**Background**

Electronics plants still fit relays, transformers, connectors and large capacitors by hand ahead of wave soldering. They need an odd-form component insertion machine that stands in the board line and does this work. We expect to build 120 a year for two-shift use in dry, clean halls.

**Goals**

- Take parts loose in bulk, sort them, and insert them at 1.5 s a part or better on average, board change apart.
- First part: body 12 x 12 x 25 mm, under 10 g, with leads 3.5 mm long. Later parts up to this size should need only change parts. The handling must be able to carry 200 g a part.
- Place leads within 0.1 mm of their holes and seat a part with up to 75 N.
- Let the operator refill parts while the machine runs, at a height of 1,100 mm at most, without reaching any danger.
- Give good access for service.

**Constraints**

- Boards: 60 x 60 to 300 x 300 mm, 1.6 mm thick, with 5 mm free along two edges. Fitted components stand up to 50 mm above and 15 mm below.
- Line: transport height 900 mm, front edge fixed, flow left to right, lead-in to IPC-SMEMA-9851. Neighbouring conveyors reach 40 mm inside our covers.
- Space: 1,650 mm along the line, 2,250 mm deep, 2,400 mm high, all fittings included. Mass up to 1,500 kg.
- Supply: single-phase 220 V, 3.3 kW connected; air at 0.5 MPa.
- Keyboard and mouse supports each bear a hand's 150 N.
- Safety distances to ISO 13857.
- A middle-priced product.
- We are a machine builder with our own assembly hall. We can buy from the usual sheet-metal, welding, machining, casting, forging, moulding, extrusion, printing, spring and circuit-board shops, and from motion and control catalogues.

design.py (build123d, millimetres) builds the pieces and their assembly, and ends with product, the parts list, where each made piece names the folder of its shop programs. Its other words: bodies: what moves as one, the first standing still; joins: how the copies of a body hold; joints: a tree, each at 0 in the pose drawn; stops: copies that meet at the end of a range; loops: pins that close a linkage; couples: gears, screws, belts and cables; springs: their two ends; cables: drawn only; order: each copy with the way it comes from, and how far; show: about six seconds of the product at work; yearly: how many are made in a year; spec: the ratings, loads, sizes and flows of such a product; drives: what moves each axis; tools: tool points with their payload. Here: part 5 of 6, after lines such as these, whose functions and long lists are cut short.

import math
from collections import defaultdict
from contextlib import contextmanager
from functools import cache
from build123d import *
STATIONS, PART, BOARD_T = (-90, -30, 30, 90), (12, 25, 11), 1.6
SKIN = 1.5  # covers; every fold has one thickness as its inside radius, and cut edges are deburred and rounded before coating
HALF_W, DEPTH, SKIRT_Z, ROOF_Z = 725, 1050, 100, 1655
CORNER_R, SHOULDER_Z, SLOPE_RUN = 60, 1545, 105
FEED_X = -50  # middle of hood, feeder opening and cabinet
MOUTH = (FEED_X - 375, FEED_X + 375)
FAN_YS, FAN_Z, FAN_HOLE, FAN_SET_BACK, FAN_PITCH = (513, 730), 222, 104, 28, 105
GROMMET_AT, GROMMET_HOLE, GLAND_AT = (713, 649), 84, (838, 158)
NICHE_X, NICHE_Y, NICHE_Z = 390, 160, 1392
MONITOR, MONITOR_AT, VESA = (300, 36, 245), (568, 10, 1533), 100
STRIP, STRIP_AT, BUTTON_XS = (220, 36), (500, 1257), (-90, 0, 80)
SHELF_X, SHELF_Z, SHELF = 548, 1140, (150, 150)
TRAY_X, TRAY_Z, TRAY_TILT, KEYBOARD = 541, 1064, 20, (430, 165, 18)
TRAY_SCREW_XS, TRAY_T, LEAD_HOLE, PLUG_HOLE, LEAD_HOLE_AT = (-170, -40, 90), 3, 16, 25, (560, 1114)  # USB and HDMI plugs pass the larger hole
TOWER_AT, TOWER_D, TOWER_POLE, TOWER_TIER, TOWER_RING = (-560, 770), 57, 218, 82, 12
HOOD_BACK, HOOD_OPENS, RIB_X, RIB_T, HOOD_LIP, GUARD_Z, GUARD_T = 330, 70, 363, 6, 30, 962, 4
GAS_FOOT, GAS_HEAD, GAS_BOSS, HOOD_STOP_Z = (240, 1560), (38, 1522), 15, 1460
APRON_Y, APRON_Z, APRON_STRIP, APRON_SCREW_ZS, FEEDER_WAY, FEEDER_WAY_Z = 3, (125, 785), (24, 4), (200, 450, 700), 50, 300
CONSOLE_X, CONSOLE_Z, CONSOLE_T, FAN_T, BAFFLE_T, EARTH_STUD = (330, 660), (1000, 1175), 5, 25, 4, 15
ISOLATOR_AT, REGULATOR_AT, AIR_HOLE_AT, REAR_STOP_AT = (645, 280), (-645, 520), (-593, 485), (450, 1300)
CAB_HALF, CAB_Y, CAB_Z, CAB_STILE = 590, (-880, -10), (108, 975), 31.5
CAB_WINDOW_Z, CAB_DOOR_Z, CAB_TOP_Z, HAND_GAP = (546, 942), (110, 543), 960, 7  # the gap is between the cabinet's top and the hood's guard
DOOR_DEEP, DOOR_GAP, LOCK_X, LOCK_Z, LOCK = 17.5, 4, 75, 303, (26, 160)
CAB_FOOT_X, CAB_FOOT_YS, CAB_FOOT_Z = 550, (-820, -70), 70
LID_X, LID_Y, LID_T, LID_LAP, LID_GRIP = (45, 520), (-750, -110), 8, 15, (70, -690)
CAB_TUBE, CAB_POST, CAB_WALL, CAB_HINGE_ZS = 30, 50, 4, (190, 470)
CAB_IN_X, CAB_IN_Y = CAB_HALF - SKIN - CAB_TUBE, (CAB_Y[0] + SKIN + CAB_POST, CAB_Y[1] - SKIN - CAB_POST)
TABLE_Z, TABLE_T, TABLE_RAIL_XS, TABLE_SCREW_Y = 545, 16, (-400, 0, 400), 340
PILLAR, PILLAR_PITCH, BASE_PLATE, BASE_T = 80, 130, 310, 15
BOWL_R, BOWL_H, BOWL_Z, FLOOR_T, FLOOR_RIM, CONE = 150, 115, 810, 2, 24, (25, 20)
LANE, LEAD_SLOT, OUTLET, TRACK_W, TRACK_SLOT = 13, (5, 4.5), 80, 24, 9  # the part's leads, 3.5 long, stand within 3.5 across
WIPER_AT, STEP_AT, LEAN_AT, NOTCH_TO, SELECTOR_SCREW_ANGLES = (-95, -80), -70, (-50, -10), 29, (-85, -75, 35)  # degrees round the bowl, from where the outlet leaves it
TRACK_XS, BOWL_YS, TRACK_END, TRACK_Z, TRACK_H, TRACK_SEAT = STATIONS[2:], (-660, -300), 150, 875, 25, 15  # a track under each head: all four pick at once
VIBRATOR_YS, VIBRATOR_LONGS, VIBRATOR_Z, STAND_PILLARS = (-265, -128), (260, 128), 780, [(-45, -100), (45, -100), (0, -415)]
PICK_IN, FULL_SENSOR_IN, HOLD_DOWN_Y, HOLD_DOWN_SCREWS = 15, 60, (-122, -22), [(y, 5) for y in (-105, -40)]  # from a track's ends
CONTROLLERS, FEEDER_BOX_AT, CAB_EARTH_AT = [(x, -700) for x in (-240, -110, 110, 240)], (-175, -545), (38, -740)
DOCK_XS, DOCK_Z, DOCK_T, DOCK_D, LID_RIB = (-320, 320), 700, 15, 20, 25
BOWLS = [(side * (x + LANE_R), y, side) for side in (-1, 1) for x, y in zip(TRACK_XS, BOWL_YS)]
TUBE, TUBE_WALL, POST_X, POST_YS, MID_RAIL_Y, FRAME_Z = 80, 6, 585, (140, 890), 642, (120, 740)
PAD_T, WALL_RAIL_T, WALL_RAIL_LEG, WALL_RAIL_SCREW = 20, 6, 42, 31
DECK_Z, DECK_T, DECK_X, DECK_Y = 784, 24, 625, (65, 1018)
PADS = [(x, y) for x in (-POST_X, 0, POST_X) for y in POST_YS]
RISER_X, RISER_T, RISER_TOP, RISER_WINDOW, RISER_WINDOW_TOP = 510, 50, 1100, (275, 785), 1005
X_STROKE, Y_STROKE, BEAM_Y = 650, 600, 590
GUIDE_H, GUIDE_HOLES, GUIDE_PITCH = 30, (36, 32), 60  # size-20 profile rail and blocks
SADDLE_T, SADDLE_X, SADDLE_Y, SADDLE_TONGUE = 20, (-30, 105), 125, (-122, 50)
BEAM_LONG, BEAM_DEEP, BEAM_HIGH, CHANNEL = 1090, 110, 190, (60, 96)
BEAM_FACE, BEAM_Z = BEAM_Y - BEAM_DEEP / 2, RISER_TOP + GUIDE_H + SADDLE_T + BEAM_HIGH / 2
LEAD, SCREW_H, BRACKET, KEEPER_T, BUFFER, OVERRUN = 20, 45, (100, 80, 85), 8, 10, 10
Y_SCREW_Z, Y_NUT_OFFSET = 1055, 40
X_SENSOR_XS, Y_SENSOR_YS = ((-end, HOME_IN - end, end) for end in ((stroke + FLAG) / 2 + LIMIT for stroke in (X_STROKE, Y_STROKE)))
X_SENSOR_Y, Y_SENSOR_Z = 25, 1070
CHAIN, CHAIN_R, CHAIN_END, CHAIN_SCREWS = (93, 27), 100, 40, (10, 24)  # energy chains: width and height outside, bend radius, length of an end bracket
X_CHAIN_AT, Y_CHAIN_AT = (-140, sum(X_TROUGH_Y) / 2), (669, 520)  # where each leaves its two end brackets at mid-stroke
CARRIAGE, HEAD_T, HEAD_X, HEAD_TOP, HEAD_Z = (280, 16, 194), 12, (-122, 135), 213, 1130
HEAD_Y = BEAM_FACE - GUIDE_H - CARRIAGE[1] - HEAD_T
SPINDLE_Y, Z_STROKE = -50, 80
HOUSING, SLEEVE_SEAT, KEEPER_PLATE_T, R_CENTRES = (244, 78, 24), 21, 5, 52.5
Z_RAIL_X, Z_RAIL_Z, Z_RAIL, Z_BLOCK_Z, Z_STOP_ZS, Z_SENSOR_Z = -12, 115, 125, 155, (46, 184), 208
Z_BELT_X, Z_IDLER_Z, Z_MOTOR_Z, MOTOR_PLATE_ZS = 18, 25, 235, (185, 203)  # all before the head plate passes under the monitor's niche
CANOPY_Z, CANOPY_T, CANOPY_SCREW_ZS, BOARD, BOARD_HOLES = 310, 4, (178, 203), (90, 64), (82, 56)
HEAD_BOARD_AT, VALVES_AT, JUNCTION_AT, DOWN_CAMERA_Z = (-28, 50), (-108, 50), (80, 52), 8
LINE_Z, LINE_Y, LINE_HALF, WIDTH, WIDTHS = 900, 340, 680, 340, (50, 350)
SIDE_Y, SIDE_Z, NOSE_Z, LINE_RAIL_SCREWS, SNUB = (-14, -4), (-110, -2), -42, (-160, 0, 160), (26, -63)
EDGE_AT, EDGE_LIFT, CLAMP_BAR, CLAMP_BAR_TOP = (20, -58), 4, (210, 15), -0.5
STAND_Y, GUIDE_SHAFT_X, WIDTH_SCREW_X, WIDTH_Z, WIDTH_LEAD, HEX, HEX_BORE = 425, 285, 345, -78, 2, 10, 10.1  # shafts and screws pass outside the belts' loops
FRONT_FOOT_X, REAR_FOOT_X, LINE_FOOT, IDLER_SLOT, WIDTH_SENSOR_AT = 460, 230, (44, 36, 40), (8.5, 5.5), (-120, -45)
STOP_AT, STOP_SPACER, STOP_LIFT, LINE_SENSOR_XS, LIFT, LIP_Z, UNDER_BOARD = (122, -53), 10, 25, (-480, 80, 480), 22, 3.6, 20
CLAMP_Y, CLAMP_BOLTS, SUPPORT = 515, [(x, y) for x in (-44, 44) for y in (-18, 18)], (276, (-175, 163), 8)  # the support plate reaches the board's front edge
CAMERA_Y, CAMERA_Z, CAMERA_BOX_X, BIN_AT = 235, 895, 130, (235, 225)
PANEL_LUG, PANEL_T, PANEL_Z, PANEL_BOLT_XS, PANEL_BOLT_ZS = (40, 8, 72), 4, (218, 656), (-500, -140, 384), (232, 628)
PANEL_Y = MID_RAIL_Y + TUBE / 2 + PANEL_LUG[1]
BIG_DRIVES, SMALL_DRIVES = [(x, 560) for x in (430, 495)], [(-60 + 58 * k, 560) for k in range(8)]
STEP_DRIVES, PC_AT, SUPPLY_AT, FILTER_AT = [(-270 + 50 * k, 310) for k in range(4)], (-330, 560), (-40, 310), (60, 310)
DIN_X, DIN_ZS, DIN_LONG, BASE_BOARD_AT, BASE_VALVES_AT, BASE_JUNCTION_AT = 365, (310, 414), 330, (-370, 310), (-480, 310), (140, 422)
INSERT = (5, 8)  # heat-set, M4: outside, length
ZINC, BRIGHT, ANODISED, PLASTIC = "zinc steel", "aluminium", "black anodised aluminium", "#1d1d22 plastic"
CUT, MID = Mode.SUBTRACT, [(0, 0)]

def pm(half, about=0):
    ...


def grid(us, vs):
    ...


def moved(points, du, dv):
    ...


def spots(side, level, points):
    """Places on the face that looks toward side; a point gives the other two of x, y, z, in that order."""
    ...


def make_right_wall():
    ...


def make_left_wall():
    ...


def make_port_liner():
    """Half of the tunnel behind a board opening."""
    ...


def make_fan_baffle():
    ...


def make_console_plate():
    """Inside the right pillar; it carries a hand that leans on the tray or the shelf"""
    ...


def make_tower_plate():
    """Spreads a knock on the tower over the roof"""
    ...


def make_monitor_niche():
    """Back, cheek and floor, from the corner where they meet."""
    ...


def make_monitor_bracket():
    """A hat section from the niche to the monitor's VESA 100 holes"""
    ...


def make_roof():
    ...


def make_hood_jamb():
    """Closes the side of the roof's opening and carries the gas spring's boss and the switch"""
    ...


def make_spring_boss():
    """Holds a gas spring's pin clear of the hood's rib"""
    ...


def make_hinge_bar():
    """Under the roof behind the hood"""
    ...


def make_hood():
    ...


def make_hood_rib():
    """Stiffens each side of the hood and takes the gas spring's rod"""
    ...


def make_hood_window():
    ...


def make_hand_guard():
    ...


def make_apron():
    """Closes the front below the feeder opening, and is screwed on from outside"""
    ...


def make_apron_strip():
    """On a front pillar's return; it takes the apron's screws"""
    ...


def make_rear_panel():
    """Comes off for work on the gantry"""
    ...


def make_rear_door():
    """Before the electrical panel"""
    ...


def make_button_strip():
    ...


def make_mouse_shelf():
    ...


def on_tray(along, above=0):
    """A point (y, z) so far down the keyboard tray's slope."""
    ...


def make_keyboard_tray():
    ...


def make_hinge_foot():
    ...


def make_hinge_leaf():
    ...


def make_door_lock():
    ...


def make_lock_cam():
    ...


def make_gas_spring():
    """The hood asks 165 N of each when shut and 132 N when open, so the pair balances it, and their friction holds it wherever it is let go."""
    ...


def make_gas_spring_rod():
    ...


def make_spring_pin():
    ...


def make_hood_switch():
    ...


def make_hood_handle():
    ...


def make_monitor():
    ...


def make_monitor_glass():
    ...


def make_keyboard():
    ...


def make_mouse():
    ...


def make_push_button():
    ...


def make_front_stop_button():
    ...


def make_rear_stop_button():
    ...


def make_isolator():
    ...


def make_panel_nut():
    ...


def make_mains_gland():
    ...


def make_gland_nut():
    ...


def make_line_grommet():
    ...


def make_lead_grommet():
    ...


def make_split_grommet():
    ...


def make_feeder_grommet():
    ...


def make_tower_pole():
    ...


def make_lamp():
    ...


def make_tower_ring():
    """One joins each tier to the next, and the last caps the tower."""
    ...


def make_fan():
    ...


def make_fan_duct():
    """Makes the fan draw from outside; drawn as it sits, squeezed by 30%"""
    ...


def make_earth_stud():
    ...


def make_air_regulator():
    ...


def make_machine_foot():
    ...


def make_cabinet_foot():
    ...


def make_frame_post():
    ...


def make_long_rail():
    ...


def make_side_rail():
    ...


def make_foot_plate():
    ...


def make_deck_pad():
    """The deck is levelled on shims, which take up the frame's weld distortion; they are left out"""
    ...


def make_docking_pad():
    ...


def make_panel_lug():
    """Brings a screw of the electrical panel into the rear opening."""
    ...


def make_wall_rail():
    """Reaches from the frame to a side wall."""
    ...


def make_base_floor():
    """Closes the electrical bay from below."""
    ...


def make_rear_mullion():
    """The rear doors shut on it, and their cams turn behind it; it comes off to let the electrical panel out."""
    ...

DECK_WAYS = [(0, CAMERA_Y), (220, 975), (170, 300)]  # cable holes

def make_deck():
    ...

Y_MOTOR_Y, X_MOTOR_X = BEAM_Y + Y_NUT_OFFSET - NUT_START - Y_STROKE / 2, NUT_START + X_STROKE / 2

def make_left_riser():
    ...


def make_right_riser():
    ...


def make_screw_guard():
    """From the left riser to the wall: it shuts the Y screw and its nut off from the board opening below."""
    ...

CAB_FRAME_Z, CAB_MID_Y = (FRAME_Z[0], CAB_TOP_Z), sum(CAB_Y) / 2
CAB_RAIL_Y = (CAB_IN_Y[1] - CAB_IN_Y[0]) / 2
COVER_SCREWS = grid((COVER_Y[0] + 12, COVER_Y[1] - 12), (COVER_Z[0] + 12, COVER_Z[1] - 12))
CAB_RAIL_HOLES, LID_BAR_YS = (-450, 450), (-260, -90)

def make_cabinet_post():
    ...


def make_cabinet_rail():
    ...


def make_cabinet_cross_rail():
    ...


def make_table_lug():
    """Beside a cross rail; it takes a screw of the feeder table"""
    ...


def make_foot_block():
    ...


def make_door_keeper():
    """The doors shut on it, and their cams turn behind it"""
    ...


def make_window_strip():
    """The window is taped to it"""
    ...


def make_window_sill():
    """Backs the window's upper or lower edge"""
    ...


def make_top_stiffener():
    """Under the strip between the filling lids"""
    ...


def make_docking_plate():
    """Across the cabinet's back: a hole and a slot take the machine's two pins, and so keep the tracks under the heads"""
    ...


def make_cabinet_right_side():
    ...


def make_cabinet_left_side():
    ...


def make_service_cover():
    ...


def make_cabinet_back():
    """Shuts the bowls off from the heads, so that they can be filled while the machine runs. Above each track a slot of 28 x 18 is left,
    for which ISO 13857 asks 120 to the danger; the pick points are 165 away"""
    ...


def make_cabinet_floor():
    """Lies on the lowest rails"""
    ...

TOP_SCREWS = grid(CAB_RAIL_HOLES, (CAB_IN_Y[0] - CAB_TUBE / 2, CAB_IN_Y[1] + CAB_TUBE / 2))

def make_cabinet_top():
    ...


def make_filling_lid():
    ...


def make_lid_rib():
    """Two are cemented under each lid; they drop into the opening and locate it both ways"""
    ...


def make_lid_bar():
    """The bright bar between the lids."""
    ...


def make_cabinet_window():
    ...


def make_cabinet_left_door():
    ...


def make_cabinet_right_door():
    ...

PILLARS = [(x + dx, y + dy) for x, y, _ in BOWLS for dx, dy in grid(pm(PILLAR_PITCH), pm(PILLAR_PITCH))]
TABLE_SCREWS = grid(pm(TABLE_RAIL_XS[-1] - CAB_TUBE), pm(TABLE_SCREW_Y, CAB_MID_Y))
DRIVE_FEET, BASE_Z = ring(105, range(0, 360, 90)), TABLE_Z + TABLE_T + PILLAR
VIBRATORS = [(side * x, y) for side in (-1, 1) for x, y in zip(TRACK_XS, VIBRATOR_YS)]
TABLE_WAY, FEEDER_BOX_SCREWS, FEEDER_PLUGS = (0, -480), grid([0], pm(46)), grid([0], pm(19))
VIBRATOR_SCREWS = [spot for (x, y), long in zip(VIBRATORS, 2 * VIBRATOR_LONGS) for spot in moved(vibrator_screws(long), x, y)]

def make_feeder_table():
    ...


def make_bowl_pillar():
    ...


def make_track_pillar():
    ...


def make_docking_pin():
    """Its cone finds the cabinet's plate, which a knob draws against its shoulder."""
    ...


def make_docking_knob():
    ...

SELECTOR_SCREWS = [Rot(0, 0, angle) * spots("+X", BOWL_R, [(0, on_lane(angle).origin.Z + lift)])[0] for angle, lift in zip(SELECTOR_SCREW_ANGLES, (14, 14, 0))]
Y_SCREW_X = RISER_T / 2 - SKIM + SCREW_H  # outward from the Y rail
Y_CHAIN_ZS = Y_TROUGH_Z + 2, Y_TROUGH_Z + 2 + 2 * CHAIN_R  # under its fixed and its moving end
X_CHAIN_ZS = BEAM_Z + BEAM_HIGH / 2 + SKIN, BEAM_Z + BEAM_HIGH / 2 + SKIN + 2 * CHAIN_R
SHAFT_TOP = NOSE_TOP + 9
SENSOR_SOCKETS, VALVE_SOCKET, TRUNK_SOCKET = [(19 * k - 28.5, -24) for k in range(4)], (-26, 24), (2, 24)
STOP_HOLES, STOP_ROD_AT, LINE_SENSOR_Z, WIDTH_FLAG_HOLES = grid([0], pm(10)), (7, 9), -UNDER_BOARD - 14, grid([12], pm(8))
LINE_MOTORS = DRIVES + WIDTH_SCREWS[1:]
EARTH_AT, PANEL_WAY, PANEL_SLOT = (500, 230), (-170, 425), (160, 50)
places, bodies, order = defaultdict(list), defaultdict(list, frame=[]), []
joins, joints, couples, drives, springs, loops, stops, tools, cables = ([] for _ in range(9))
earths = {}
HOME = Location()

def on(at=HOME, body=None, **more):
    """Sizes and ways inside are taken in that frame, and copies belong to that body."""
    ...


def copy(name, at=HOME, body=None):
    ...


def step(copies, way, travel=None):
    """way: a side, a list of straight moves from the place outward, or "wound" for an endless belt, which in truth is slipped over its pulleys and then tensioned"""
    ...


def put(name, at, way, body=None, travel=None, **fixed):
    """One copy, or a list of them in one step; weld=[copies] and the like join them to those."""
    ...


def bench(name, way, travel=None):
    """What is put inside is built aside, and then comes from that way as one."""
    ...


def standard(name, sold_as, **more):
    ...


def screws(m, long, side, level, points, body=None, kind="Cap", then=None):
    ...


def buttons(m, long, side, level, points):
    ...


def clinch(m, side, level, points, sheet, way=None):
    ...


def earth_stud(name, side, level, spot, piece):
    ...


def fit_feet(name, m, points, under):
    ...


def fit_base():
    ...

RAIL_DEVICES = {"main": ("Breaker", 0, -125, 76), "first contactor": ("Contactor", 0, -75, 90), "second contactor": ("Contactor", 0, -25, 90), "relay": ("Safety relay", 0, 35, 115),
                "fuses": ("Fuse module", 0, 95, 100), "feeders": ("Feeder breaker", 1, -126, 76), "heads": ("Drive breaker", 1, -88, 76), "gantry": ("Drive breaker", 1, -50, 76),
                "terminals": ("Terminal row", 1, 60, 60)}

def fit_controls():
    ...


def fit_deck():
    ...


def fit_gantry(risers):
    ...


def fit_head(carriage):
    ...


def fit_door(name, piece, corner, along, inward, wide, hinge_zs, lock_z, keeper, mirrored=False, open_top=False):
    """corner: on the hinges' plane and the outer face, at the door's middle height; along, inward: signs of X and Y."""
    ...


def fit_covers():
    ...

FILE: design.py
def fit_bowl(x, y, side, k):
    hand = "Left" if side < 0 else "Right"
    with on(Pos(x, y, 0)):
        with bench(f"feeder {k}", "+Z"):
            put("Bowl base", Pos(0, 0, BASE_Z), "+Z")
            put(f"{hand} bowl drive", Pos(0, 0, BASE_Z + BASE_T), "+Z")
            screws(8, 25, "-Z", BASE_Z, DRIVE_FEET)
            with on(Pos(0, 0, BOWL_Z)), bench(f"bowl {k}", "+Z"):
                wall = put(f"{hand} bowl wall", HOME, "+Z")
                ledge = put(f"{hand} bowl ledge", HOME, "-Z", travel=BOWL_H, weld=[wall])
                put("Bowl floor", HOME, "-Z", weld=[wall, ledge])
                holes = [Rot(0, 0, angle if side < 0 else 180 - angle) * Pos(0, 0, at.position.Z) for angle, at in zip(SELECTOR_SCREW_ANGLES, SELECTOR_SCREWS)]
                with bench(f"selector {k}", "+Z"):
                    selector = put(f"{hand} bowl selector", HOME, "+Z")
                    for hole in holes:
                        with on(hole):
                            put(standard("Insert", f"INSERT M4x{INSERT[1]}"), spots("+X", BOWL_R - 0.1, MID), "+X", press=[selector])
                for hole in holes:
                    with on(hole):
                        buttons(4, 10, "+X", BOWL_R + SKIN, MID)
            screws(12, 20, "+Z", BOWL_Z + CONE[1] + FLOOR_T, MID)
        screws(8, 30, "+Z", BASE_Z + BASE_T, grid(pm(PILLAR_PITCH), pm(PILLAR_PITCH)))


def fit_cabinet():
    post_xs, rail_ys = pm(CAB_IN_X + CAB_TUBE / 2), pm(CAB_RAIL_Y + CAB_TUBE / 2, CAB_MID_Y)
    levels = (CAB_FRAME_Z[0] + CAB_TUBE / 2, TABLE_Z - CAB_TUBE / 2, CAB_TOP_Z - CAB_TUBE / 2)
    posts = {(x, end): put("Cabinet post", Pos(x, y, 0) * Rot(0, 0, 180 * end), "+Z") for x in post_xs for end, y in enumerate(pm(CAB_RAIL_Y + CAB_POST / 2, CAB_MID_Y))}
    rails, crosses = {}, {}
    for z, inner in zip(levels, ((0,), TABLE_RAIL_XS, ())):
        for end, y in enumerate(rail_ys):
            rails[end, z] = put("Cabinet rail", Pos(0, y, z), "+Z", weld=[posts[x, end] for x in post_xs])
        for x in (*post_xs, *inner):
            crosses[x, z] = put("Cabinet cross rail", Pos(x, CAB_MID_Y, z), "+Z", weld=[posts.get((x, end), rails[end, z]) for end in (0, 1)])
        if z == levels[0]:
            floor = put("Cabinet floor", Pos(0, 0, z + CAB_TUBE / 2), "+Z", weld=[crosses[x, z] for x in post_xs])
            earth_stud("cabinet", "+Z", z + CAB_TUBE / 2 + SKIN, CAB_EARTH_AT, floor)
    for x, y in TABLE_SCREWS:
        put("Table lug", Pos(x, y, TABLE_Z), "+Z", weld=[crosses[TABLE_RAIL_XS[-1 if x > 0 else 0], levels[1]]])
    for x, cross in zip((-CAB_FOOT_X, 0, CAB_FOOT_X), (post_xs[0], 0, post_xs[1])):
        for end, y in enumerate(CAB_FOOT_YS):
            put("Foot block", Pos(x, y, CAB_FOOT_Z), "-Z", weld=[rails[end, levels[0]], crosses[cross, levels[0]]])
    put("Docking plate", Pos(0, CAB_IN_Y[1] + CAB_TUBE, DOCK_Z), "+Y", weld=[posts[x, 1] for x in post_xs])
    keeper = put("Door keeper", Pos(0, CAB_Y[0] + DOOR_DEEP, 0), "-Y", weld=[rails[0, z] for z in levels[:2]])
    strips = [put("Window strip", Pos(side * (CAB_IN_X - 10), CAB_Y[0] + 6.7, 0), "-Y", weld=[posts[x, 0]]) for side, x in zip((-1, 1), post_xs)]
    strips += [put("Window sill", Pos(0, CAB_Y[0] + 6.7, z + dz), "-Y", weld=[rails[0, z]]) for z, dz in zip(levels[1:], (CAB_TUBE / 2, -CAB_TUBE / 2 - 2))]
    back = put("Cabinet back", Pos(0, CAB_IN_Y[1] + CAB_TUBE, 0), "+Y", weld=[rails[1, z] for z in levels])
    put("Feeder grommet", spots("+Y", CAB_IN_Y[1] + CAB_TUBE + SKIN, [(0, FEEDER_WAY_Z)]), "+Y", snap=[back])
    sides = [put(name, HOME, way, weld=[posts[x, end] for end in (0, 1)]) for name, way, x in zip(("Cabinet left side", "Cabinet right side"), ("-X", "+X"), post_xs)]
    clinch(4, "-X", CAB_HALF - SKIN, COVER_SCREWS, sides[1])
    put("Service cover", Pos(CAB_HALF, 0, 0), "+X")
    buttons(4, 8, "+X", CAB_HALF + SKIN, COVER_SCREWS)
    fit_feet("Cabinet foot", 16, grid((-CAB_FOOT_X, 0, CAB_FOOT_X), CAB_FOOT_YS), CAB_FOOT_Z)
    for which, side in (("left", -1), ("right", 1)):
        fit_door(f"cabinet {which} door", f"Cabinet {which} door", (side * CAB_IN_X, CAB_Y[0], sum(CAB_DOOR_Z) / 2), -side, 1, CAB_IN_X, CAB_HINGE_ZS, LOCK_Z, keeper, side > 0, True)
    with bench("feeder table", "+Z"):
        earth_stud("table", "-Z", TABLE_Z, CAB_EARTH_AT, put("Feeder table", Pos(0, 0, TABLE_Z), "+Z"))
        put("Feeder controller", [Pos(x, y, TABLE_Z) for x, y in CONTROLLERS], "-Z")
        screws(5, 10, "-Z", TABLE_Z - 2, [(x, y + dy) for x, y in CONTROLLERS for dy in pm(82)])
        with on(Pos(*FEEDER_BOX_AT, TABLE_Z)):
            step([copy("Feeder box"), *(copy("Feeder plug", at) for at in spots("+Z", 0, FEEDER_PLUGS))], "-Z")
            screws(5, 10, "-Z", -3, FEEDER_BOX_SCREWS)
    screws(8, 25, "+Z", TABLE_Z + TABLE_T, TABLE_SCREWS)
    put("Bowl pillar", spots("+Z", TABLE_Z + TABLE_T, PILLARS), "+Z")
    put("Track pillar", spots("+Z", TABLE_Z + TABLE_T, STAND_PILLARS), "+Z")
    for k, bowl in enumerate(BOWLS, 1):
        fit_bowl(*bowl, k)
    with bench("track stand", "+Z"):
        put("Track stand", Pos(0, 0, VIBRATOR_Z), "+Z")
        for k, name in enumerate(("Long vibrator", "Short vibrator")):
            put(name, spots("+Z", VIBRATOR_Z, VIBRATORS[k::2]), "+Z")
        screws(6, 25, "-Z", VIBRATOR_Z - BASE_T, VIBRATOR_SCREWS)
    screws(8, 30, "+Z", VIBRATOR_Z, STAND_PILLARS)
    for k, ((x, _), (_, bowl_y, side), name) in enumerate(zip(VIBRATORS, BOWLS, 2 * ("Long track", "Short track")), 1):
        with on(Pos(x, TRACK_END, TRACK_Z)), bench(f"track {k}", "+Y", TRACK_END - bowl_y):
            put(name, HOME, "+Z")
            put("Hold-down", HOME, "+X")
            screws(3, 8, "+X", TRACK_W / 2 + SKIN, HOLD_DOWN_SCREWS)
            put("Part sensor", spots("+Y", 0, [(0, 20)]), "+Y")
        out = side if name == "Long track" else -side  # toward the gap between a long and a short track
        put("Part sensor", spots("+X" if out > 0 else "-X", x + out * TRACK_W / 2, [(bowl_y + OUTLET + 1.5 + FULL_SENSOR_IN, TRACK_Z + 20)]), [(out * 8, 0, 0), (0, 0, 200)])
    screws(4, 12, "+Z", TRACK_Z + 4.5, VIBRATOR_SCREWS)
    put("Cabinet window", Pos(0, CAB_Y[0] + 1.7, 0), "-Y", glue=strips)
    with on(Pos(0, 0, CAB_TOP_Z)):
        with bench("cabinet top", "+Z"):
            clinch(4, "-Z", 0, grid([0], LID_BAR_YS), top := put("Cabinet top", HOME, "+Z"))
            put("Top stiffener", HOME, "-Z", weld=[top])
            earth_stud("cabinet top", "-Z", 0, (CAB_IN_X - 20, LID_Y[0] - 40), top)
            put("Lid bar", Pos(0, 0, SKIN), "+Z")
            buttons(4, 12, "+Z", SKIN + LID_T, grid([0], LID_BAR_YS))
        buttons(4, 6, "+Z", SKIN, TOP_SCREWS)
    return top


def fit_feeders():
    """The cabinet is set down on its own feet, levelled to the pins and drawn on to them; its knobs are reached through the filling openings."""
    docks = grid(DOCK_XS, [DOCK_Z])
    put("Docking pin", spots("-Y", POST_YS[0] - TUBE / 2 - PAD_T, docks), "-Y")
    with bench("feeder cabinet", "-Y"):
        top = fit_cabinet()
    for at in spots("-Y", CAB_IN_Y[1] + CAB_TUBE - DOCK_T, docks):
        put("Docking knob", at, [(0, -20, 0), (math.copysign(110, at.position.X), 0, 0), (0, -180, 0), (0, 0, 400)])
    for which, side in (("left", -1), ("right", 1)):
        with on(Pos(0, 0, CAB_TOP_Z + SKIN)), bench(f"{which} lid", [(0, 0, 12), (0, -120, 0), (0, 0, 60)]):
            lid = put("Filling lid", Pos(0, 0, LID_T / 2) * Rot(0, 90 - 90 * side, 0), "+Z", rests=[top])
            put("Lid rib", spots("+Z", 0, grid([side * sum(LID_X) / 2], pm((LID_Y[1] - LID_Y[0] - LID_RIB) / 2 - 1.5, sum(LID_Y) / 2))), "-Z", glue=[lid])


fit_base()
fit_controls()
with bench("deck", "+Z", 150):
    bridges = fit_deck()
screws(12, 40, "+Z", DECK_Z, PADS)
head_seat = fit_gantry(bridges)
with on(Pos(0, HEAD_Y, HEAD_Z), "X"):
    fit_head(head_seat)
fit_covers()
with on(Pos(FEED_X, 0, 0)):
    fit_feeders()


# ---------------------------------------------------------------- cables and air lines
# Mains  220 V, 20 A, 3 x 2.5 mm2: gland, isolator, breaker C20, filter; from there the 24 V supply and, through two contactors in series, three branches. 3.3 kW are connected.
# Gantry branch  220 V, breaker C13, 3 x 1.5 mm2: 2 gantry drives (1.5 kW in all; each gives 5.5 A, peak 17 A).
# Head branch  220 V, breaker C13, 3 x 1.5 mm2: 8 head drives (0.6 kW in all; each gives 1.6 A, peak 5.8 A).
# Feeder branch  220 V, breaker C6, 3 x 1.5 mm2: by a plug in the cabinet to the 4 feeder controllers (0.72 kW in all).
# Control rail  24 V, 20 A from the power supply by 2.5 mm2 to the fuse module, and from it by 0.75 mm2: 6 A to the computer, and so to monitor, cameras, tower and the head's valve board;
# 4 A to the control supply of the ten servo drives, whose bus and encoders so stay alive in a stop; 2 A to safety relay and guard locks; 1 A to the fans.
# Switched rail  24 V from the fuse module through two more poles of both contactors: 10 A by 1.5 mm2 to 4 stepper drives (2 A each); 1 A to the base's valve board, whose plug bears 3 A.
# Both 24 V rails together take 410 W: steppers 190, the servo drives' control supply 80, computer 60, cameras, monitor, tower, fans, valves, sensors and locks 80.
# X and Y motors and encoders: a gantry drive each, by a 4 x 1.5 mm2 and an encoder cable; those of X ride in the Y chain.
# Z and R motors and encoders: a head drive each, by a lead to the panel's junction box, two trunks of 16 x 0.5 mm2 and the encoder trunk through both chains to the head's box, and a lead again.
# No axis has a holding brake: X and Y lie level, and a spring lifts each spindle.
# Belt and width steppers: a stepper drive each, by a 4 x 0.5 mm2 lead through the deck.
# Gripper valves and Z sensors: the head's valve board, by the signal cable to the computer. Two valves each for stop and clamp, board sensors and width sensor: the base's valve board.
# X and Y sensors, start button, tower, cameras, monitor, keyboard and mouse: the computer's ports. Part sensors and the controllers' run inputs: the computer, by the cabinet's signal plug.
# A track is stopped as soon as its part sensor sees a part, so the part is picked at rest and the queue doesn't push; its track-full sensor stops the bowl, by the controller's own input.
# Both stop buttons, both hood switches and a bridge in the cabinet's signal plug lie in series on the safety relay's two channels. Its instant contact has the drives brake (0.1 s from 1 m/s);
# 0.3 s later it opens both safe-torque-off inputs of each servo drive, drops both contactors, and only then frees the hood's locks. The grippers keep their parts.
# The second push button resets it, through the mirror contacts of both contactors, so that a welded one is found.
# Earth: from the terminal row to the panel and the frame, and from there a wire to each wall, door and cover; motors, vibrators and the cabinet's table by a core of their leads.
# Air, 0.5 MPa: regulator to both valve blocks; from these a tube to each gripper and two each to stop and clamp; the two edge cylinders branch off the clamp's lifting tube.

POWER, SIGNAL, AIR, EARTH, LEAD_BLACK = "#e2701c plastic", "#7d8288 plastic", "#2d7fd6 plastic", "#7fb52a plastic", "black rubber"
WIRING_Y, CORNER_Y, FRONT_Y = 900, 992, 55  # behind the devices, in the rear corners, and before the deck


def cable(d, finish, *runs):
    """A run is a list of corners, on the frame or on the body that it begins with; between two runs the cable hangs free."""
    through = []
    for run in runs:
        body, *corners = run if isinstance(run[0], str) else ["frame", *run]
        corners = [Vector(b) for a, b in zip([None] + corners, corners) if a != b]
        legs = [b - a for a, b in zip(corners, corners[1:])]
        for k, leg in enumerate(legs):
            ahead, inner = leg.normalized(), (k > 0, k < len(legs) - 1)
            bend = min(3.2 * d, leg.length / max(sum(inner), 1) - 0.5)
            through += [[body, [round(v, 1) for v in at], [round(v, 3) for v in ahead]] for at in (corners[k] + ahead * bend * inner[0], corners[k + 1] - ahead * bend * inner[1])]
    cables.append({"d": d, "finish": finish, "through": through})


def terminal(at, deep, dx=0, dz=0):
    return at[0] + dx, PANEL_Y + PANEL_T + deep, at[1] + dz


def plugged(end, y=WIRING_Y):
    return [(end[0], y, end[2]), end]


def patch(d, finish, start, end, y=WIRING_Y):
    cable(d, finish, plugged(start, y)[::-1] + plugged(end, y))


def on_head(*corners):
    return [(x, HEAD_Y + y, HEAD_Z + z) for x, y, z in corners]


def rail_terminal(name, dx=0, dz=0):
    _, row, x, deep = RAIL_DEVICES[name]
    return terminal((DIN_X, DIN_ZS[row]), deep, x + dx, dz)


fuse_ways = (rail_terminal("fuses", 10 * k - 15, dz) for k in range(4) for dz in (-4, -14))
row_ways, slot_ways = (rail_terminal("terminals", 12 * k - 72, dz) for k in range(13) for dz in pm(12)), (PANEL_WAY[0] - 68 + 8 * k for k in range(18))
ports = (terminal(PC_AT, 110, 9 * k - 54, dz) for k in range(13) for dz in (-52, -32, 32, 52))
board_ways = (terminal(BASE_BOARD_AT, 14, x, -y) for x, y in (TRUNK_SOCKET, VALVE_SOCKET, *SENSOR_SOCKETS))


def through_panel(corners, end):
    x, z = next(slot_ways), PANEL_WAY[1]
    return [*corners, (x, corners[-1][1], z), (x, WIRING_Y, z), *plugged(end)]


def down_the_corner(x, z, end):
    return [(x, CORNER_Y, z), (end[0], CORNER_Y, z), *plugged(end, CORNER_Y - 60)]

def wire_panel():
    def daisy(d, finish, start, ends):
        patch(d, finish, start, (ends[0][0] + 8, *ends[0][1:]), 890)
        for a, b in zip(ends, ends[1:]):
            patch(d, finish, (a[0] - 8, *a[1:]), (b[0] + 8, *b[1:]), a[1] + 4 * d)

    at_drives = lambda group, dz: [terminal(at, 150, 0, dz) for at in group[::-1]]
    supply_in, supply_out = (terminal(SUPPLY_AT, 128, 0, dz) for dz in pm(32))
    filter_in, filter_out = (terminal(FILTER_AT, 50, 0, dz) for dz in pm(24))
    x, z = ISOLATOR_AT
    cable(10, LEAD_BLACK, [(HALF_W + 13, *GLAND_AT), (x, *GLAND_AT), (x, GLAND_AT[0], z + 4), (x, DEPTH - 55, z + 4)])
    cable(10, LEAD_BLACK, [(x, DEPTH - 55, z - 6), (x, CORNER_Y - 35, z - 6), *plugged(rail_terminal("main", 0, -12), CORNER_Y - 35)])
    patch(10, LEAD_BLACK, rail_terminal("main", 0, 12), filter_in, 820)
    patch(10, LEAD_BLACK, filter_out, rail_terminal("first contactor", -10, 12), 840)
    patch(8, LEAD_BLACK, filter_out, supply_in, 860)
    patch(10, LEAD_BLACK, rail_terminal("first contactor", -10, -12), rail_terminal("second contactor", -10, -12), 830)
    patch(10, LEAD_BLACK, rail_terminal("second contactor", -10, 12), next(row_ways), 850)
    for k, branch in enumerate(("gantry", "heads", "feeders")):
        patch(10, LEAD_BLACK, next(row_ways), rail_terminal(branch, 0, -12), 810 + 12 * k)
    daisy(8, LEAD_BLACK, rail_terminal("gantry", 0, 12), at_drives(BIG_DRIVES, -39))
    daisy(8, LEAD_BLACK, rail_terminal("heads", 0, 12), at_drives(SMALL_DRIVES, -39))
    patch(4, EARTH, next(row_ways), terminal(EARTH_AT, 6), 826)
    patch(8, SIGNAL, supply_out, rail_terminal("fuses", 0, 14), 875)
    patch(5, SIGNAL, next(fuse_ways), next(ports), 890)
    patch(5, SIGNAL, next(fuse_ways), rail_terminal("relay", 15, 12), 835)
    daisy(5, SIGNAL, next(fuse_ways), at_drives(SMALL_DRIVES + BIG_DRIVES, -53))
    patch(7, SIGNAL, next(fuse_ways), rail_terminal("first contactor", 10, 12), 860)
    patch(7, SIGNAL, rail_terminal("first contactor", 10, -12), rail_terminal("second contactor", 10, -12), 815)
    daisy(7, SIGNAL, rail_terminal("second contactor", 8, 12), [terminal(at, 76, 0, 28) for at in STEP_DRIVES[::-1]])
    patch(5, SIGNAL, rail_terminal("second contactor", 17, 12), board_in := next(board_ways), 880)
    patch(5, SIGNAL, board_in, next(ports), 870)
    for k, contactor in enumerate(("first contactor", "second contactor")):  # coil and mirror contact
        patch(4, SIGNAL, rail_terminal("relay", -16, 12 * k - 12), rail_terminal(contactor, 17), 830 + 6 * k)
    daisy(5, SIGNAL, rail_terminal("relay", 15), at_drives(SMALL_DRIVES + BIG_DRIVES, -26))  # quick stop and safe torque off
    bus = [next(ports)] + [terminal(at, 150, 0, 52) for at in SMALL_DRIVES + BIG_DRIVES]
    for a, b in zip(bus, bus[1:]):
        patch(4, SIGNAL, (a[0] + 5, *a[1:]), (b[0] - 5, *b[1:]), 860)
    for k, at in enumerate(SMALL_DRIVES):
        patch(6, POWER, terminal(at, 150, 0, 28), terminal(BASE_JUNCTION_AT, 46, 9 * k - 31.5, 22), 890)
    for at in STEP_DRIVES:
        patch(4, SIGNAL, next(ports), terminal(at, 76, 0, 38), 840)
    patch(5, SIGNAL, next(board_ways), terminal(BASE_VALVES_AT, 42), 760)


def wire_gantry():
    """The cables of beam and head climb in the right rear corner and run through the Y chain to the saddle; those of the head go on through the X chain."""
    floor, bracket, (chain_x, mouth), left = Y_CHAIN_ZS[0], RISER_TOP + GUIDE_H + SADDLE_T + 2, Y_CHAIN_AT, X_CHAIN_AT[0]
    y_low, y_high, x_low, x_high = (z + CHAIN[1] / 2 for z in Y_CHAIN_ZS + X_CHAIN_ZS)
    (box_x, box_y), (board_x, board_y), (valve_x, valve_y) = JUNCTION_AT, HEAD_BOARD_AT, VALVES_AT

    def y_loop(x, dz=0):
        return [(x, mouth, y_low + dz), (x, mouth - Y_STROKE / 4, y_low + dz)], ["Y", (x, mouth - 30, y_high - dz), (x, mouth, y_high - dz)]

    def x_loop(y):
        return [(left, y, x_low), (left - X_STROKE / 4, y, x_low)], ["X", (left - 30, y, x_high), (left, y, x_high)]

    def in_y_chain(lane, start):
        x, dz = chain_x + lane[0], lane[1]
        fixed, moving = y_loop(x, dz)
        return [*down_the_corner(x, 1250 - x + 2 * dz, start)[::-1], (x, CORNER_Y, y_low + dz), fixed[1]], moving[:2]

    def to_head(d, finish, y_lane, x_lane, start, *last):
        (fixed, moving), y = in_y_chain(y_lane, start), BEAM_FACE + X_CHAIN_AT[1] + x_lane
        (x, _, z), (lower, upper), drop = moving[1], x_loop(y), max(last[0][0], left + CHAIN_END + 50)
        cable(d, finish, fixed, [*moving, (x, y, z), (x, y, x_low), lower[1]], [*upper[:2], (drop, y, x_high), *on_head((drop, y - HEAD_Y, last[0][2]), *last)])

    for side in pm(CHAIN[0] / 2 - 4):
        cable(8, PLASTIC, *y_loop(chain_x + side))
        lower, upper = x_loop(BEAM_FACE + X_CHAIN_AT[1] + side)
        cable(8, PLASTIC, ["Y", *lower], upper)
    for d, finish, y_lane, x_lane, dx in ((11, POWER, -32, 30, 24), (11, POWER, -19.5, 17, 4), (12, SIGNAL, 4, 2, -20)):
        to_head(d, finish, (y_lane, 0), x_lane, terminal(BASE_JUNCTION_AT, 46, dx, -20), (box_x + dx, box_y + 36, CANOPY_Z + 14))
    to_head(7, SIGNAL, (24.5, -4), -11, next(ports), (board_x + TRUNK_SOCKET[0], board_y + TRUNK_SOCKET[1] + 3, CANOPY_Z + 15))
    camera_x, level = -HOUSING[0] / 2 - 29, CANOPY_Z + 50
    to_head(6, SIGNAL, (24.5, 4), -20, next(ports), (valve_x + 50, -6, level), (camera_x, -6, level), (camera_x, SPINDLE_Y, Z_MOTOR_Z), (camera_x, SPINDLE_Y, DOWN_CAMERA_Z + 75))
    to_head(8, AIR, (15.5, 0), -30, terminal(BASE_VALVES_AT, 16, 0, -37), (valve_x + 58, valve_y + 20, CANOPY_Z + 36), (valve_x + 21, valve_y + 20, CANOPY_Z + 36))
    for d, finish, lane, dy, dz in ((8, POWER, (-8.5, 0), 4, 24), (6, SIGNAL, (33.5, -4), -4, 38)):
        (fixed, moving), y, plug = in_y_chain(lane, terminal(BIG_DRIVES[1], 150, 0, dz)), BEAM_FACE + CHANNEL[0] - SCREW_H + dy, X_MOTOR_X + 107
        (x, _, z), turn = moving[1], mouth + CHAIN_END + 28
        cable(d, finish, fixed, [*moving, (x, turn, z), (x, turn, BEAM_Z + 40), (x, y, BEAM_Z + 80), (plug, y, BEAM_Z + 80), (plug, y, BEAM_Z + 50)])
        x, y = -RISER_X - Y_SCREW_X + dy, Y_MOTOR_Y - 107
        cable(d, finish, through_panel([(x, y, Y_SCREW_Z - 50), (x, y, Y_SCREW_Z - 110), (x, FRONT_Y, Y_SCREW_Z - 170), (x, FRONT_Y, PANEL_WAY[1] + 4 * dy)], terminal(BIG_DRIVES[0], 150, 0, dz)))
    behind, sensors = BEAM_FACE + BEAM_DEEP + 6, [(x, BEAM_FACE + X_SENSOR_Y + 6.5, bracket - 10) for x in X_SENSOR_XS[::-1]]
    fixed, moving = in_y_chain((33.5, 4), next(ports))
    tail, (x, _, z) = lambda x, y, z: [(x, behind, bracket + 22), (x, behind, z), (x, y, z)], moving[1]
    cable(4, SIGNAL, fixed, [*moving, (x, behind, z), (x, behind, bracket + 22), *tail(*sensors[0])])
    for a, b in zip(sensors, sensors[1:]):
        cable(3, SIGNAL, ["Y", *tail(*a)[::-1], *tail(*b)])
    for k, y in enumerate(Y_SENSOR_YS):
        x, low = RISER_X + RISER_T / 2 + 10, floor + 3
        cable(3, SIGNAL, [(x, BEAM_Y + y, Y_SENSOR_Z - 6.5), (x, BEAM_Y + y, low + 4 * k), (x, CORNER_Y + 38, low + 4 * k), (716, CORNER_Y + 38, low + 4 * k), (716, CORNER_Y, 900),
                          *down_the_corner(716, 530 - 5 * k, next(ports))])


def wire_head():
    (box_x, box_y), (board_x, board_y), (valve_x, valve_y) = JUNCTION_AT, HEAD_BOARD_AT, VALVES_AT
    for k, x in enumerate(STATIONS):
        start, y, motor = box_x + (20 if k == 2 else -20), box_y - 29 + 7 * k, x + Z_BELT_X
        cable(5, POWER, ["X", *on_head((start, y, CANOPY_Z), (start, y, Z_MOTOR_Z + 42), (motor, y, Z_MOTOR_Z + 36), (motor, 70, Z_MOTOR_Z + 26))])
        start, high, front = box_x - 27 + 18 * k, CANOPY_Z + 36, SPINDLE_Y - R_CENTRES - 26.5
        cable(5, POWER, ["X", *on_head((start, box_y - 36, high), (start, -9, high), (x + 36, -9, Z_MOTOR_Z + 50), (x + 36, -9, Z_MOTOR_Z), (x + 36, -75, Z_MOTOR_Z), (x, front, 60), (x, front, -50))])
        start, low = valve_x - 16.5 + 11 * k, CANOPY_Z + 8
        cable(4, AIR, ["X", *on_head((start, valve_y - 40, low), (start, -8, low), (x - 1, -8, low - 40 + 6 * k), (x - 1, -8, Z_MOTOR_Z + 5), (x - 1, SPINDLE_Y + 14, Z_MOTOR_Z + 5))],
              [f"Z{k + 1}", *on_head((x, SPINDLE_Y, SHAFT_TOP + 30), (x, SPINDLE_Y, SHAFT_TOP + 23))])
        end, high = moved(SENSOR_SOCKETS, board_x, board_y)[k], CANOPY_Z + 28 + 3 * k
        cable(2.5, SIGNAL, ["X", *on_head((x + Z_RAIL_X - 6, -8, Z_SENSOR_Z + 3.5), (x + Z_RAIL_X - 6, -8, high), (*end, high), (*end, CANOPY_Z + 14))])
    end = moved([VALVE_SOCKET], board_x, board_y)[0]
    cable(5, SIGNAL, ["X", *on_head((*VALVES_AT, CANOPY_Z + 42), (*VALVES_AT, CANOPY_Z + 62), (*end, CANOPY_Z + 62), (*end, CANOPY_Z + 14))])


def wire_line():
    (rear_x, rear_y), (front_x, front_y), under = DECK_WAYS[1], DECK_WAYS[2], DECK_Z - 170
    for k, ((x, z), at) in enumerate(zip(LINE_MOTORS, STEP_DRIVES)):
        slot, z = rear_x - 18 + 12 * k, LINE_Z + z
        cable(5, POWER, [(x, LINE_Y + STAND_Y + 66, z), (x, rear_y, z), (slot, rear_y, z), (slot, rear_y, 470 - 8 * k), *plugged(terminal(at, 76, 0, -28), rear_y - 40)])
    for x in STATIONS:
        cable(6, SIGNAL, through_panel([(x, CAMERA_Y, CAMERA_Z - 75), (x, CAMERA_Y, under)], next(ports)))
    air, level, before = (terminal(BASE_VALVES_AT, 16, 11 * k - 16.5, 37) for k in range(4)), LINE_Z + LINE_SENSOR_Z, LINE_Y + SIDE_Y[0] - 5
    leads = [(3, SIGNAL, [(x - 13, LINE_Y + 10, level), (x - 25, LINE_Y + 10, level)], next(board_ways)) for x in LINE_SENSOR_XS]
    for y, port, dz in ((11, -20, -2), (17, 0, 2)):
        x, y, z = STOP_AT[0], LINE_Y + y, LINE_Z + STOP_AT[1] + port
        leads.append((4, AIR, [(x - 12, y, z), (x - 25, y, z), (x - 25, y, level + dz)], next(air)))
    for k, (d, finish, corners, end) in enumerate(leads):
        (x, _, z), slot, low = corners[-1], front_x - 24 + 12 * k, DECK_Z + 56 + 3 * k
        cable(d, finish, through_panel([*corners, (x, before, z), (x, before, low), (slot, front_y, low), (slot, front_y, under)], end))
    for z in (DECK_Z - DECK_T - 15, DECK_Z - DECK_T - 55):
        cable(6, AIR, through_panel([(-52, CLAMP_Y, z), (-110, CLAMP_Y, z)], next(air)))
    tee, x, z = (-90, CLAMP_Y, DECK_Z - DECK_T - 55), EDGE_AT[0] + 22, LINE_Z + EDGE_AT[1] + 10
    y, way, outside = LINE_Y + 14, front_x + 28, SUPPORT[0] / 2 + 8
    cable(4, AIR, [(x, y, z), (x + 14, y, z), (x + 14, y + 24, z), (way, y + 24, z), (way, y + 24, DECK_Z + 3), (way, front_y, DECK_Z + 3), (way, front_y, tee[2]), (tee[0], front_y, tee[2]), tee])
    y = LINE_Y + WIDTH - 14
    cable(4, AIR, ["width", (x, y, z), (outside, y, z), (outside, y - 20, DECK_Z + 8), (way - 20, y - 20, DECK_Z + 8)],
          [(rear_x + 30, LINE_Y + WIDTH / 2, DECK_Z + 8), (way + 4, LINE_Y + 60, DECK_Z + 3), (way + 4, front_y, DECK_Z + 3), (way + 4, front_y, tee[2] - 5), (tee[0], front_y, tee[2] - 5), tee])
    (x, z), y, low = WIDTH_SENSOR_AT, LINE_Y + STAND_Y - 6, DECK_Z + 3
    cable(3, SIGNAL, [(x, y, LINE_Z + z - 3.5), (x, y, low), (x, rear_y, low), (rear_x - 28, rear_y, low), (rear_x - 28, rear_y, 430), *plugged(next(board_ways), rear_y - 50)])
    x, z = AIR_HOLE_AT
    cable(8, AIR, [(REGULATOR_AT[0] + 25, DEPTH + 28, z), (x, DEPTH + 28, z), (x, CORNER_Y - 30, z), *plugged(terminal(BASE_VALVES_AT, 16, -14, -37), CORNER_Y - 30)])


def wire_covers():
    buttons_at = [(STRIP_AT[0] + x, 38, STRIP_AT[1]) for x in BUTTON_XS]
    switches, stop = [(x, 48, HOOD_STOP_Z - 24) for x in (MOUTH[0] + 7, MOUTH[1] - 7)], (REAR_STOP_AT[0], DEPTH + SKIN - 40, REAR_STOP_AT[1])
    (mx, my, mz), (hx, hz), (ky, kz) = MONITOR_AT, LEAD_HOLE_AT, on_tray(5, 8)
    starts = [(7, [(mx, my + MONITOR[1], mz), (mx, NICHE_Y + 30, mz), (mx + 82, NICHE_Y + 30, NICHE_Z - 18), (mx + 82, FRONT_Y, NICHE_Z - 18)], next(ports)),
              (3, [(hx - 2, ky, TRAY_Z + kz), (hx - 2, -14, TRAY_Z + kz + 6), (hx - 2, -14, hz), (hx - 2, FRONT_Y, hz)], next(ports)),
              (3, [(SHELF_X + 48, -SHELF[1] / 2, SHELF_Z + 6), (SHELF_X + 85, -SHELF[1] / 2, SHELF_Z + 6), (SHELF_X + 85, -SHELF[1] / 2, hz), (hx + 2, -40, hz), (hx + 2, FRONT_Y + 6, hz)], next(ports)),
              *((4, [(x, y, z), (x, FRONT_Y + 8, z), (x, FRONT_Y + 8, z - 40 - 8 * k)], rail_terminal("relay", -5, 24 * k - 36) if k else next(ports)) for k, (x, y, z) in enumerate(buttons_at))]
    for k, (d, corners, end) in enumerate(starts):
        x, z = mx + 82 + 9 * k, 420 - 9 * k
        cable(d, LEAD_BLACK, [*corners, (x, *corners[-1][1:]), (x, FRONT_Y, z), *down_the_corner(x, z, end)])
    low = HOOD_STOP_Z - 100
    cable(4, SIGNAL, [buttons_at[2], (buttons_at[2][0], FRONT_Y, buttons_at[2][2]), (buttons_at[2][0], FRONT_Y, low), (*switches[1][:2], low), switches[1]])
    high = [(x, y + 12, z + 30) for x, y, z in switches]
    over = lambda x, y, z: [(x, y, z), (x, y + 45, z), (x, y + 45, 1598), (x, HOOD_BACK + 30, 1598)]
    cable(4, SIGNAL, over(*high[1]) + over(*high[0])[::-1])
    cable(4, SIGNAL, [switches[0], (*switches[0][:2], low + 40), (-690, FRONT_Y, low + 40), (-690, CORNER_Y, low + 40), (-690, CORNER_Y, 1520), (stop[0], CORNER_Y, 1520), (stop[0], CORNER_Y, stop[2]), stop])
    cable(4, SIGNAL, [(stop[0] + 10, stop[1] + 10, stop[2]), (700, stop[1] + 10, stop[2]), (700, stop[1] + 10, 500), *down_the_corner(690, 480, rail_terminal("relay", 5, 12))])
    cable(6, SIGNAL, [(*TOWER_AT, ROOF_Z + TOWER_POLE), (*TOWER_AT, 1615), (-670, TOWER_AT[1], 1615), (-670, CORNER_Y, 1480), *down_the_corner(-670, 600, next(ports))])
    for k, y in enumerate(FAN_YS):
        x, z = HALF_W - FAN_SET_BACK - BAFFLE_T - FAN_T / 2, FAN_Z + 100 + 8 * k
        cable(3, LEAD_BLACK, [(x, y, FAN_Z + 60), (x, y, z), *down_the_corner(x, z, next(fuse_ways))])


def wire_feeders():
    rear, hung, (_, way_y) = CONTROLLERS[0][1] + 72, TABLE_Z - 50, TABLE_WAY
    xs = [FEED_X + x for x, _ in CONTROLLERS]
    box_x, box_y = FEED_X + FEEDER_BOX_AT[0], FEEDER_BOX_AT[1]
    for (_, dy), finish, dx, end in zip(FEEDER_PLUGS, (LEAD_BLACK, SIGNAL), pm(7), (rail_terminal("feeders", 0, 12), signals := next(row_ways))):
        cable(9, finish, through_panel([(box_x, box_y + dy, TABLE_Z - 96), (box_x, box_y + dy, FEEDER_WAY_Z), (FEED_X + dx, box_y + dy, FEEDER_WAY_Z), (FEED_X + dx, 400, FEEDER_WAY_Z)], end))
    patch(6, SIGNAL, signals, next(ports), 885)
    patch(4, SIGNAL, signals, rail_terminal("relay", 5, -12), 845)
    for d, finish, dy, z in ((7, LEAD_BLACK, 0, hung), (5, SIGNAL, 20, hung + 20)):
        cable(d, finish, [(box_x, box_y - 40, z + 10), (box_x, CONTROLLERS[0][1] + 40 + dy, z + 10), (xs[1] - 50, CONTROLLERS[0][1] + 40 + dy, z + 10)])
        for a, b in zip(xs, xs[1:]):
            cable(d, finish, [(a + 50, CONTROLLERS[0][1] + dy, hung), (b - 50, CONTROLLERS[0][1] + dy, hung)])
    for (bx, by, side), (vx, vy), long, x in zip(BOWLS, VIBRATORS, 2 * VIBRATOR_LONGS, (xs[1], xs[0], xs[2], xs[3])):
        slot, toward, end = FEED_X + side * (30 if by < way_y else 65), math.copysign(1, way_y - by), vy - long / 2
        up = lambda dx: [(x + dx, rear, hung + dx), (x + dx, way_y, hung + dx), (slot + dx, way_y, hung + dx)]
        cable(5, LEAD_BLACK, [*up(side * 12), (slot + side * 12, way_y, 720), (FEED_X + bx, way_y, 720), (FEED_X + bx, by + toward * 135, 720)])
        cable(5, LEAD_BLACK, [*up(0), (slot, way_y, VIBRATOR_Z + 10), (slot, end - 25, VIBRATOR_Z + 10), (slot + side * 8, end, VIBRATOR_Z + 10)])
        y, z, out = by + OUTLET + 1.5 + FULL_SENSOR_IN, TRACK_Z + 20, side * toward
        plug, dx = FEED_X + vx + out * (TRACK_W / 2 + 8), out * (20 if by < way_y else 7)
        cable(3, SIGNAL, [*up(dx), (slot + dx, way_y, 840), (plug + out * 12, y, 840), (plug + out * 12, y, z), (plug, y, z)])
        x, lane, inside, low = FEED_X + vx, FEED_X + side * (21 if by < way_y else 26), CAB_IN_Y[1] + 6, hung + 10 + 2 * side
        cable(3, SIGNAL, [(x, TRACK_END + 8, z), (x, TRACK_END + 18, z), (x, TRACK_END + 18, TRACK_Z - 3.5), (x, inside, TRACK_Z - 3.5), (x, inside, 600), (lane, inside, 600),
                          (lane, way_y, 600), (lane, way_y, low), (lane, box_y + dx, low), (box_x + 36, box_y + dx, low)])


def wire_earths():
    def bond(start, end, *corners):
        """A hinged cover's wire hangs free between its stud and the first corner."""
        first, rest = earths[start], [*corners, *earths[end][::-1]]
        cable(4, EARTH, *(([start, *first], rest) if start in bodies else (first + rest,)))

    (x, z), behind = EARTH_AT, POST_YS[1] + 95
    cable(4, EARTH, [terminal(EARTH_AT, 4), (x, POST_YS[1], z), earths["right frame"][0]])
    for which, side in (("left", -1), ("right", 1)):
        bond(f"{which} wall", f"{which} frame", (side * x, *earths[f"{which} wall"][0][1:]), (side * x, POST_YS[1], z + 15))
        bond(f"rear {which} door", f"{which} frame", (side * (x + 30), behind + 15, z - 40), (side * x, POST_YS[1], z + 25))  # a loop, long enough for the open door
        bond(f"cabinet {which} door", "cabinet", (FEED_X + side * 480, CAB_IN_Y[0] + 40, z + 10), (FEED_X + side * 400, CAB_EARTH_AT[1], z - 30), (*earths["cabinet"][0][:2], z - 30))
    bond("apron", "front frame", (*earths["front frame"][0][:2], z + 15))
    roof_x, roof_y, high = earths["roof"][1]
    bond("hood", "roof", (roof_x, HOOD_BACK, high - 35), (roof_x, roof_y, high - 35))
    bond("roof", "left frame", (-705, roof_y, high), (-705, DEPTH - SLOPE_RUN - 30, high), (-705, behind, high - 110), (-705, behind, z), (-x, behind, z))
    _, y, high = earths["rear panel"][1]
    bond("rear panel", "left frame", (-715, y, high), (-715, y, z - 10), (-715, behind - 5, z - 10), (-x, behind - 5, z - 10))
    bond("table", "cabinet")
    _, y, high = earths["cabinet top"][1]
    bond("cabinet top", "cabinet", (FEED_X + CAB_IN_X - 6, y, high - 40), (FEED_X + CAB_IN_X - 6, y, z - 40), (*earths["cabinet"][0][:2], z - 40))
    cable(4, EARTH, [earths["table"][0], earths["table"][1], (FEED_X + CONTROLLERS[2][0] - 50, *earths["table"][1][1:])])


for wire in (wire_panel, wire_gantry, wire_head, wire_line, wire_covers, wire_feeders, wire_earths):
    wire()

if __name__ == "__main__":
    assembly = Compound(children=[
        *[at * make_right_wall() for at in places["Right wall"]],  # Right wall
        *[at * make_left_wall() for at in places["Left wall"]],  # Left wall
        *[at * make_port_liner() for at in places["Port liner"]],  # Port liner
        *[at * make_fan_baffle() for at in places["Fan baffle"]],  # Fan baffle
        *[at * make_console_plate() for at in places["Console plate"]],  # Console plate
        *[at * make_tower_plate() for at in places["Tower plate"]],  # Tower plate
        *[at * make_monitor_niche() for at in places["Monitor niche"]],  # Monitor niche
        *[at * make_monitor_bracket() for at in places["Monitor bracket"]],  # Monitor bracket
        *[at * make_roof() for at in places["Roof"]],  # Roof
        *[at * make_hood_jamb() for at in places["Hood jamb"]],  # Hood jamb
        *[at * make_spring_boss() for at in places["Spring boss"]],  # Spring boss
        *[at * make_hinge_bar() for at in places["Hinge bar"]],  # Hinge bar
        *[at * make_hood() for at in places["Hood"]],  # Hood
        *[at * make_hood_rib() for at in places["Hood rib"]],  # Hood rib
        *[at * make_hood_window() for at in places["Hood window"]],  # Hood window
        *[at * make_hand_guard() for at in places["Hand guard"]],  # Hand guard
        *[at * make_apron() for at in places["Apron"]],  # Apron
        *[at * make_apron_strip() for at in places["Apron strip"]],  # Apron strip
        *[at * make_rear_panel() for at in places["Rear panel"]],  # Rear panel
        *[at * make_rear_door() for at in places["Rear door"]],  # Rear door
        *[at * make_button_strip() for at in places["Button strip"]],  # Button strip
        *[at * make_mouse_shelf() for at in places["Mouse shelf"]],  # Mouse shelf
        *[at * make_keyboard_tray() for at in places["Keyboard tray"]],  # Keyboard tray
        *[at * make_hinge_foot() for at in places["Hinge foot"]],  # Hinge foot
        *[at * make_hinge_leaf() for at in places["Hinge leaf"]],  # Hinge leaf
        *[at * make_door_lock() for at in places["Door lock"]],  # Door lock
        *[at * make_lock_cam() for at in places["Lock cam"]],  # Lock cam
        *[at * make_gas_spring() for at in places["Gas spring"]],  # Gas spring
        *[at * make_gas_spring_rod() for at in places["Gas spring rod"]],  # Gas spring rod
        *[at * make_spring_pin() for at in places["Spring pin"]],  # Spring pin
        *[at * make_hood_switch() for at in places["Hood switch"]],  # Hood switch
        *[at * make_hood_handle() for at in places["Hood handle"]],  # Hood handle
        *[at * make_monitor() for at in places["Monitor"]],  # Monitor
        *[at * make_monitor_glass() for at in places["Monitor glass"]],  # Monitor glass
        *[at * make_keyboard() for at in places["Keyboard"]],  # Keyboard
        *[at * make_mouse() for at in places["Mouse"]],  # Mouse
        *[at * make_push_button() for at in places["Push button"]],  # Push button
        *[at * make_front_stop_button() for at in places["Front stop button"]],  # Front stop button
        *[at * make_rear_stop_button() for at in places["Rear stop button"]],  # Rear stop button
        *[at * make_isolator() for at in places["Isolator"]],  # Isolator
        *[at * make_panel_nut() for at in places["Panel nut"]],  # Panel nut
        *[at * make_mains_gland() for at in places["Mains gland"]],  # Mains gland
        *[at * make_gland_nut() for at in places["Gland nut"]],  # Gland nut
        *[at * make_line_grommet() for at in places["Line grommet"]],  # Line grommet
        *[at * make_lead_grommet() for at in places["Lead grommet"]],  # Lead grommet
        *[at * make_split_grommet() for at in places["Split grommet"]],  # Split grommet
        *[at * make_feeder_grommet() for at in places["Feeder grommet"]],  # Feeder grommet
        *[at * make_tower_pole() for at in places["Tower pole"]],  # Tower pole
        *[at * make_lamp() for at in places["Red lamp"]],  # Red lamp
        *[at * make_lamp() for at in places["Yellow lamp"]],  # Yellow lamp
        *[at * make_lamp() for at in places["Green lamp"]],  # Green lamp
        *[at * make_tower_ring() for at in places["Tower ring"]],  # Tower ring
        *[at * make_fan() for at in places["Fan"]],  # Fan
        *[at * make_fan_duct() for at in places["Fan duct"]],  # Fan duct
        *[at * make_earth_stud() for at in places["Earth stud"]],  # Earth stud
        *[at * make_air_regulator() for at in places["Air regulator"]],  # Air regulator
        *[at * make_machine_foot() for at in places["Machine foot"]],  # Machine foot
        *[at * make_cabinet_foot() for at in places["Cabinet foot"]],  # Cabinet foot
        *[at * make_frame_post() for at in places["Frame post"]],  # Frame post
        *[at * make_long_rail() for at in places["Long rail"]],  # Long rail
        *[at * make_side_rail() for at in places["Side rail"]],  # Side rail
        *[at * make_foot_plate() for at in places["Foot plate"]],  # Foot plate
        *[at * make_deck_pad() for at in places["Deck pad"]],  # Deck pad
        *[at * make_docking_pad() for at in places["Docking pad"]],  # Docking pad
        *[at * make_panel_lug() for at in places["Panel lug"]],  # Panel lug
        *[at * make_wall_rail() for at in places["Wall rail"]],  # Wall rail
        *[at * make_base_floor() for at in places["Base floor"]],  # Base floor
        *[at * make_rear_mullion() for at in places["Rear mullion"]],  # Rear mullion
        *[at * make_deck() for at in places["Deck"]],  # Deck
        *[at * make_left_riser() for at in places["Left riser"]],  # Left riser
        *[at * make_right_riser() for at in places["Right riser"]],  # Right riser
        *[at * make_screw_guard() for at in places["Screw guard"]],  # Screw guard
        *[at * make_cabinet_post() for at in places["Cabinet post"]],  # Cabinet post
        *[at * make_cabinet_rail() for at in places["Cabinet rail"]],  # Cabinet rail
        *[at * make_cabinet_cross_rail() for at in places["Cabinet cross rail"]],  # Cabinet cross rail
        *[at * make_table_lug() for at in places["Table lug"]],  # Table lug
        *[at * make_foot_block() for at in places["Foot block"]],  # Foot block
        *[at * make_door_keeper() for at in places["Door keeper"]],  # Door keeper
        *[at * make_window_strip() for at in places["Window strip"]],  # Window strip
        *[at * make_window_sill() for at in places["Window sill"]],  # Window sill
        *[at * make_top_stiffener() for at in places["Top stiffener"]],  # Top stiffener
        *[at * make_docking_plate() for at in places["Docking plate"]],  # Docking plate
        *[at * make_cabinet_right_side() for at in places["Cabinet right side"]],  # Cabinet right side
        *[at * make_cabinet_left_side() for at in places["Cabinet left side"]],  # Cabinet left side
        *[at * make_service_cover() for at in places["Service cover"]],  # Service cover
        *[at * make_cabinet_back() for at in places["Cabinet back"]],  # Cabinet back
        *[at * make_cabinet_floor() for at in places["Cabinet floor"]],  # Cabinet floor
        *[at * make_cabinet_top() for at in places["Cabinet top"]],  # Cabinet top
        *[at * make_filling_lid() for at in places["Filling lid"]],  # Filling lid
        *[at * make_lid_rib() for at in places["Lid rib"]],  # Lid rib
        *[at * make_lid_bar() for at in places["Lid bar"]],  # Lid bar
        *[at * make_cabinet_window() for at in places["Cabinet window"]],  # Cabinet window
        *[at * make_cabinet_left_door() for at in places["Cabinet left door"]],  # Cabinet left door
        *[at * make_cabinet_right_door() for at in places["Cabinet right door"]],  # Cabinet right door
        *[at * make_feeder_table() for at in places["Feeder table"]],  # Feeder table
        *[at * make_bowl_pillar() for at in places["Bowl pillar"]],  # Bowl pillar
        *[at * make_track_pillar() for at in places["Track pillar"]],  # Track pillar
        *[at * make_docking_pin() for at in places["Docking pin"]],  # Docking pin
        *[at * make_docking_knob() for at in places["Docking knob"]],  # Docking knob
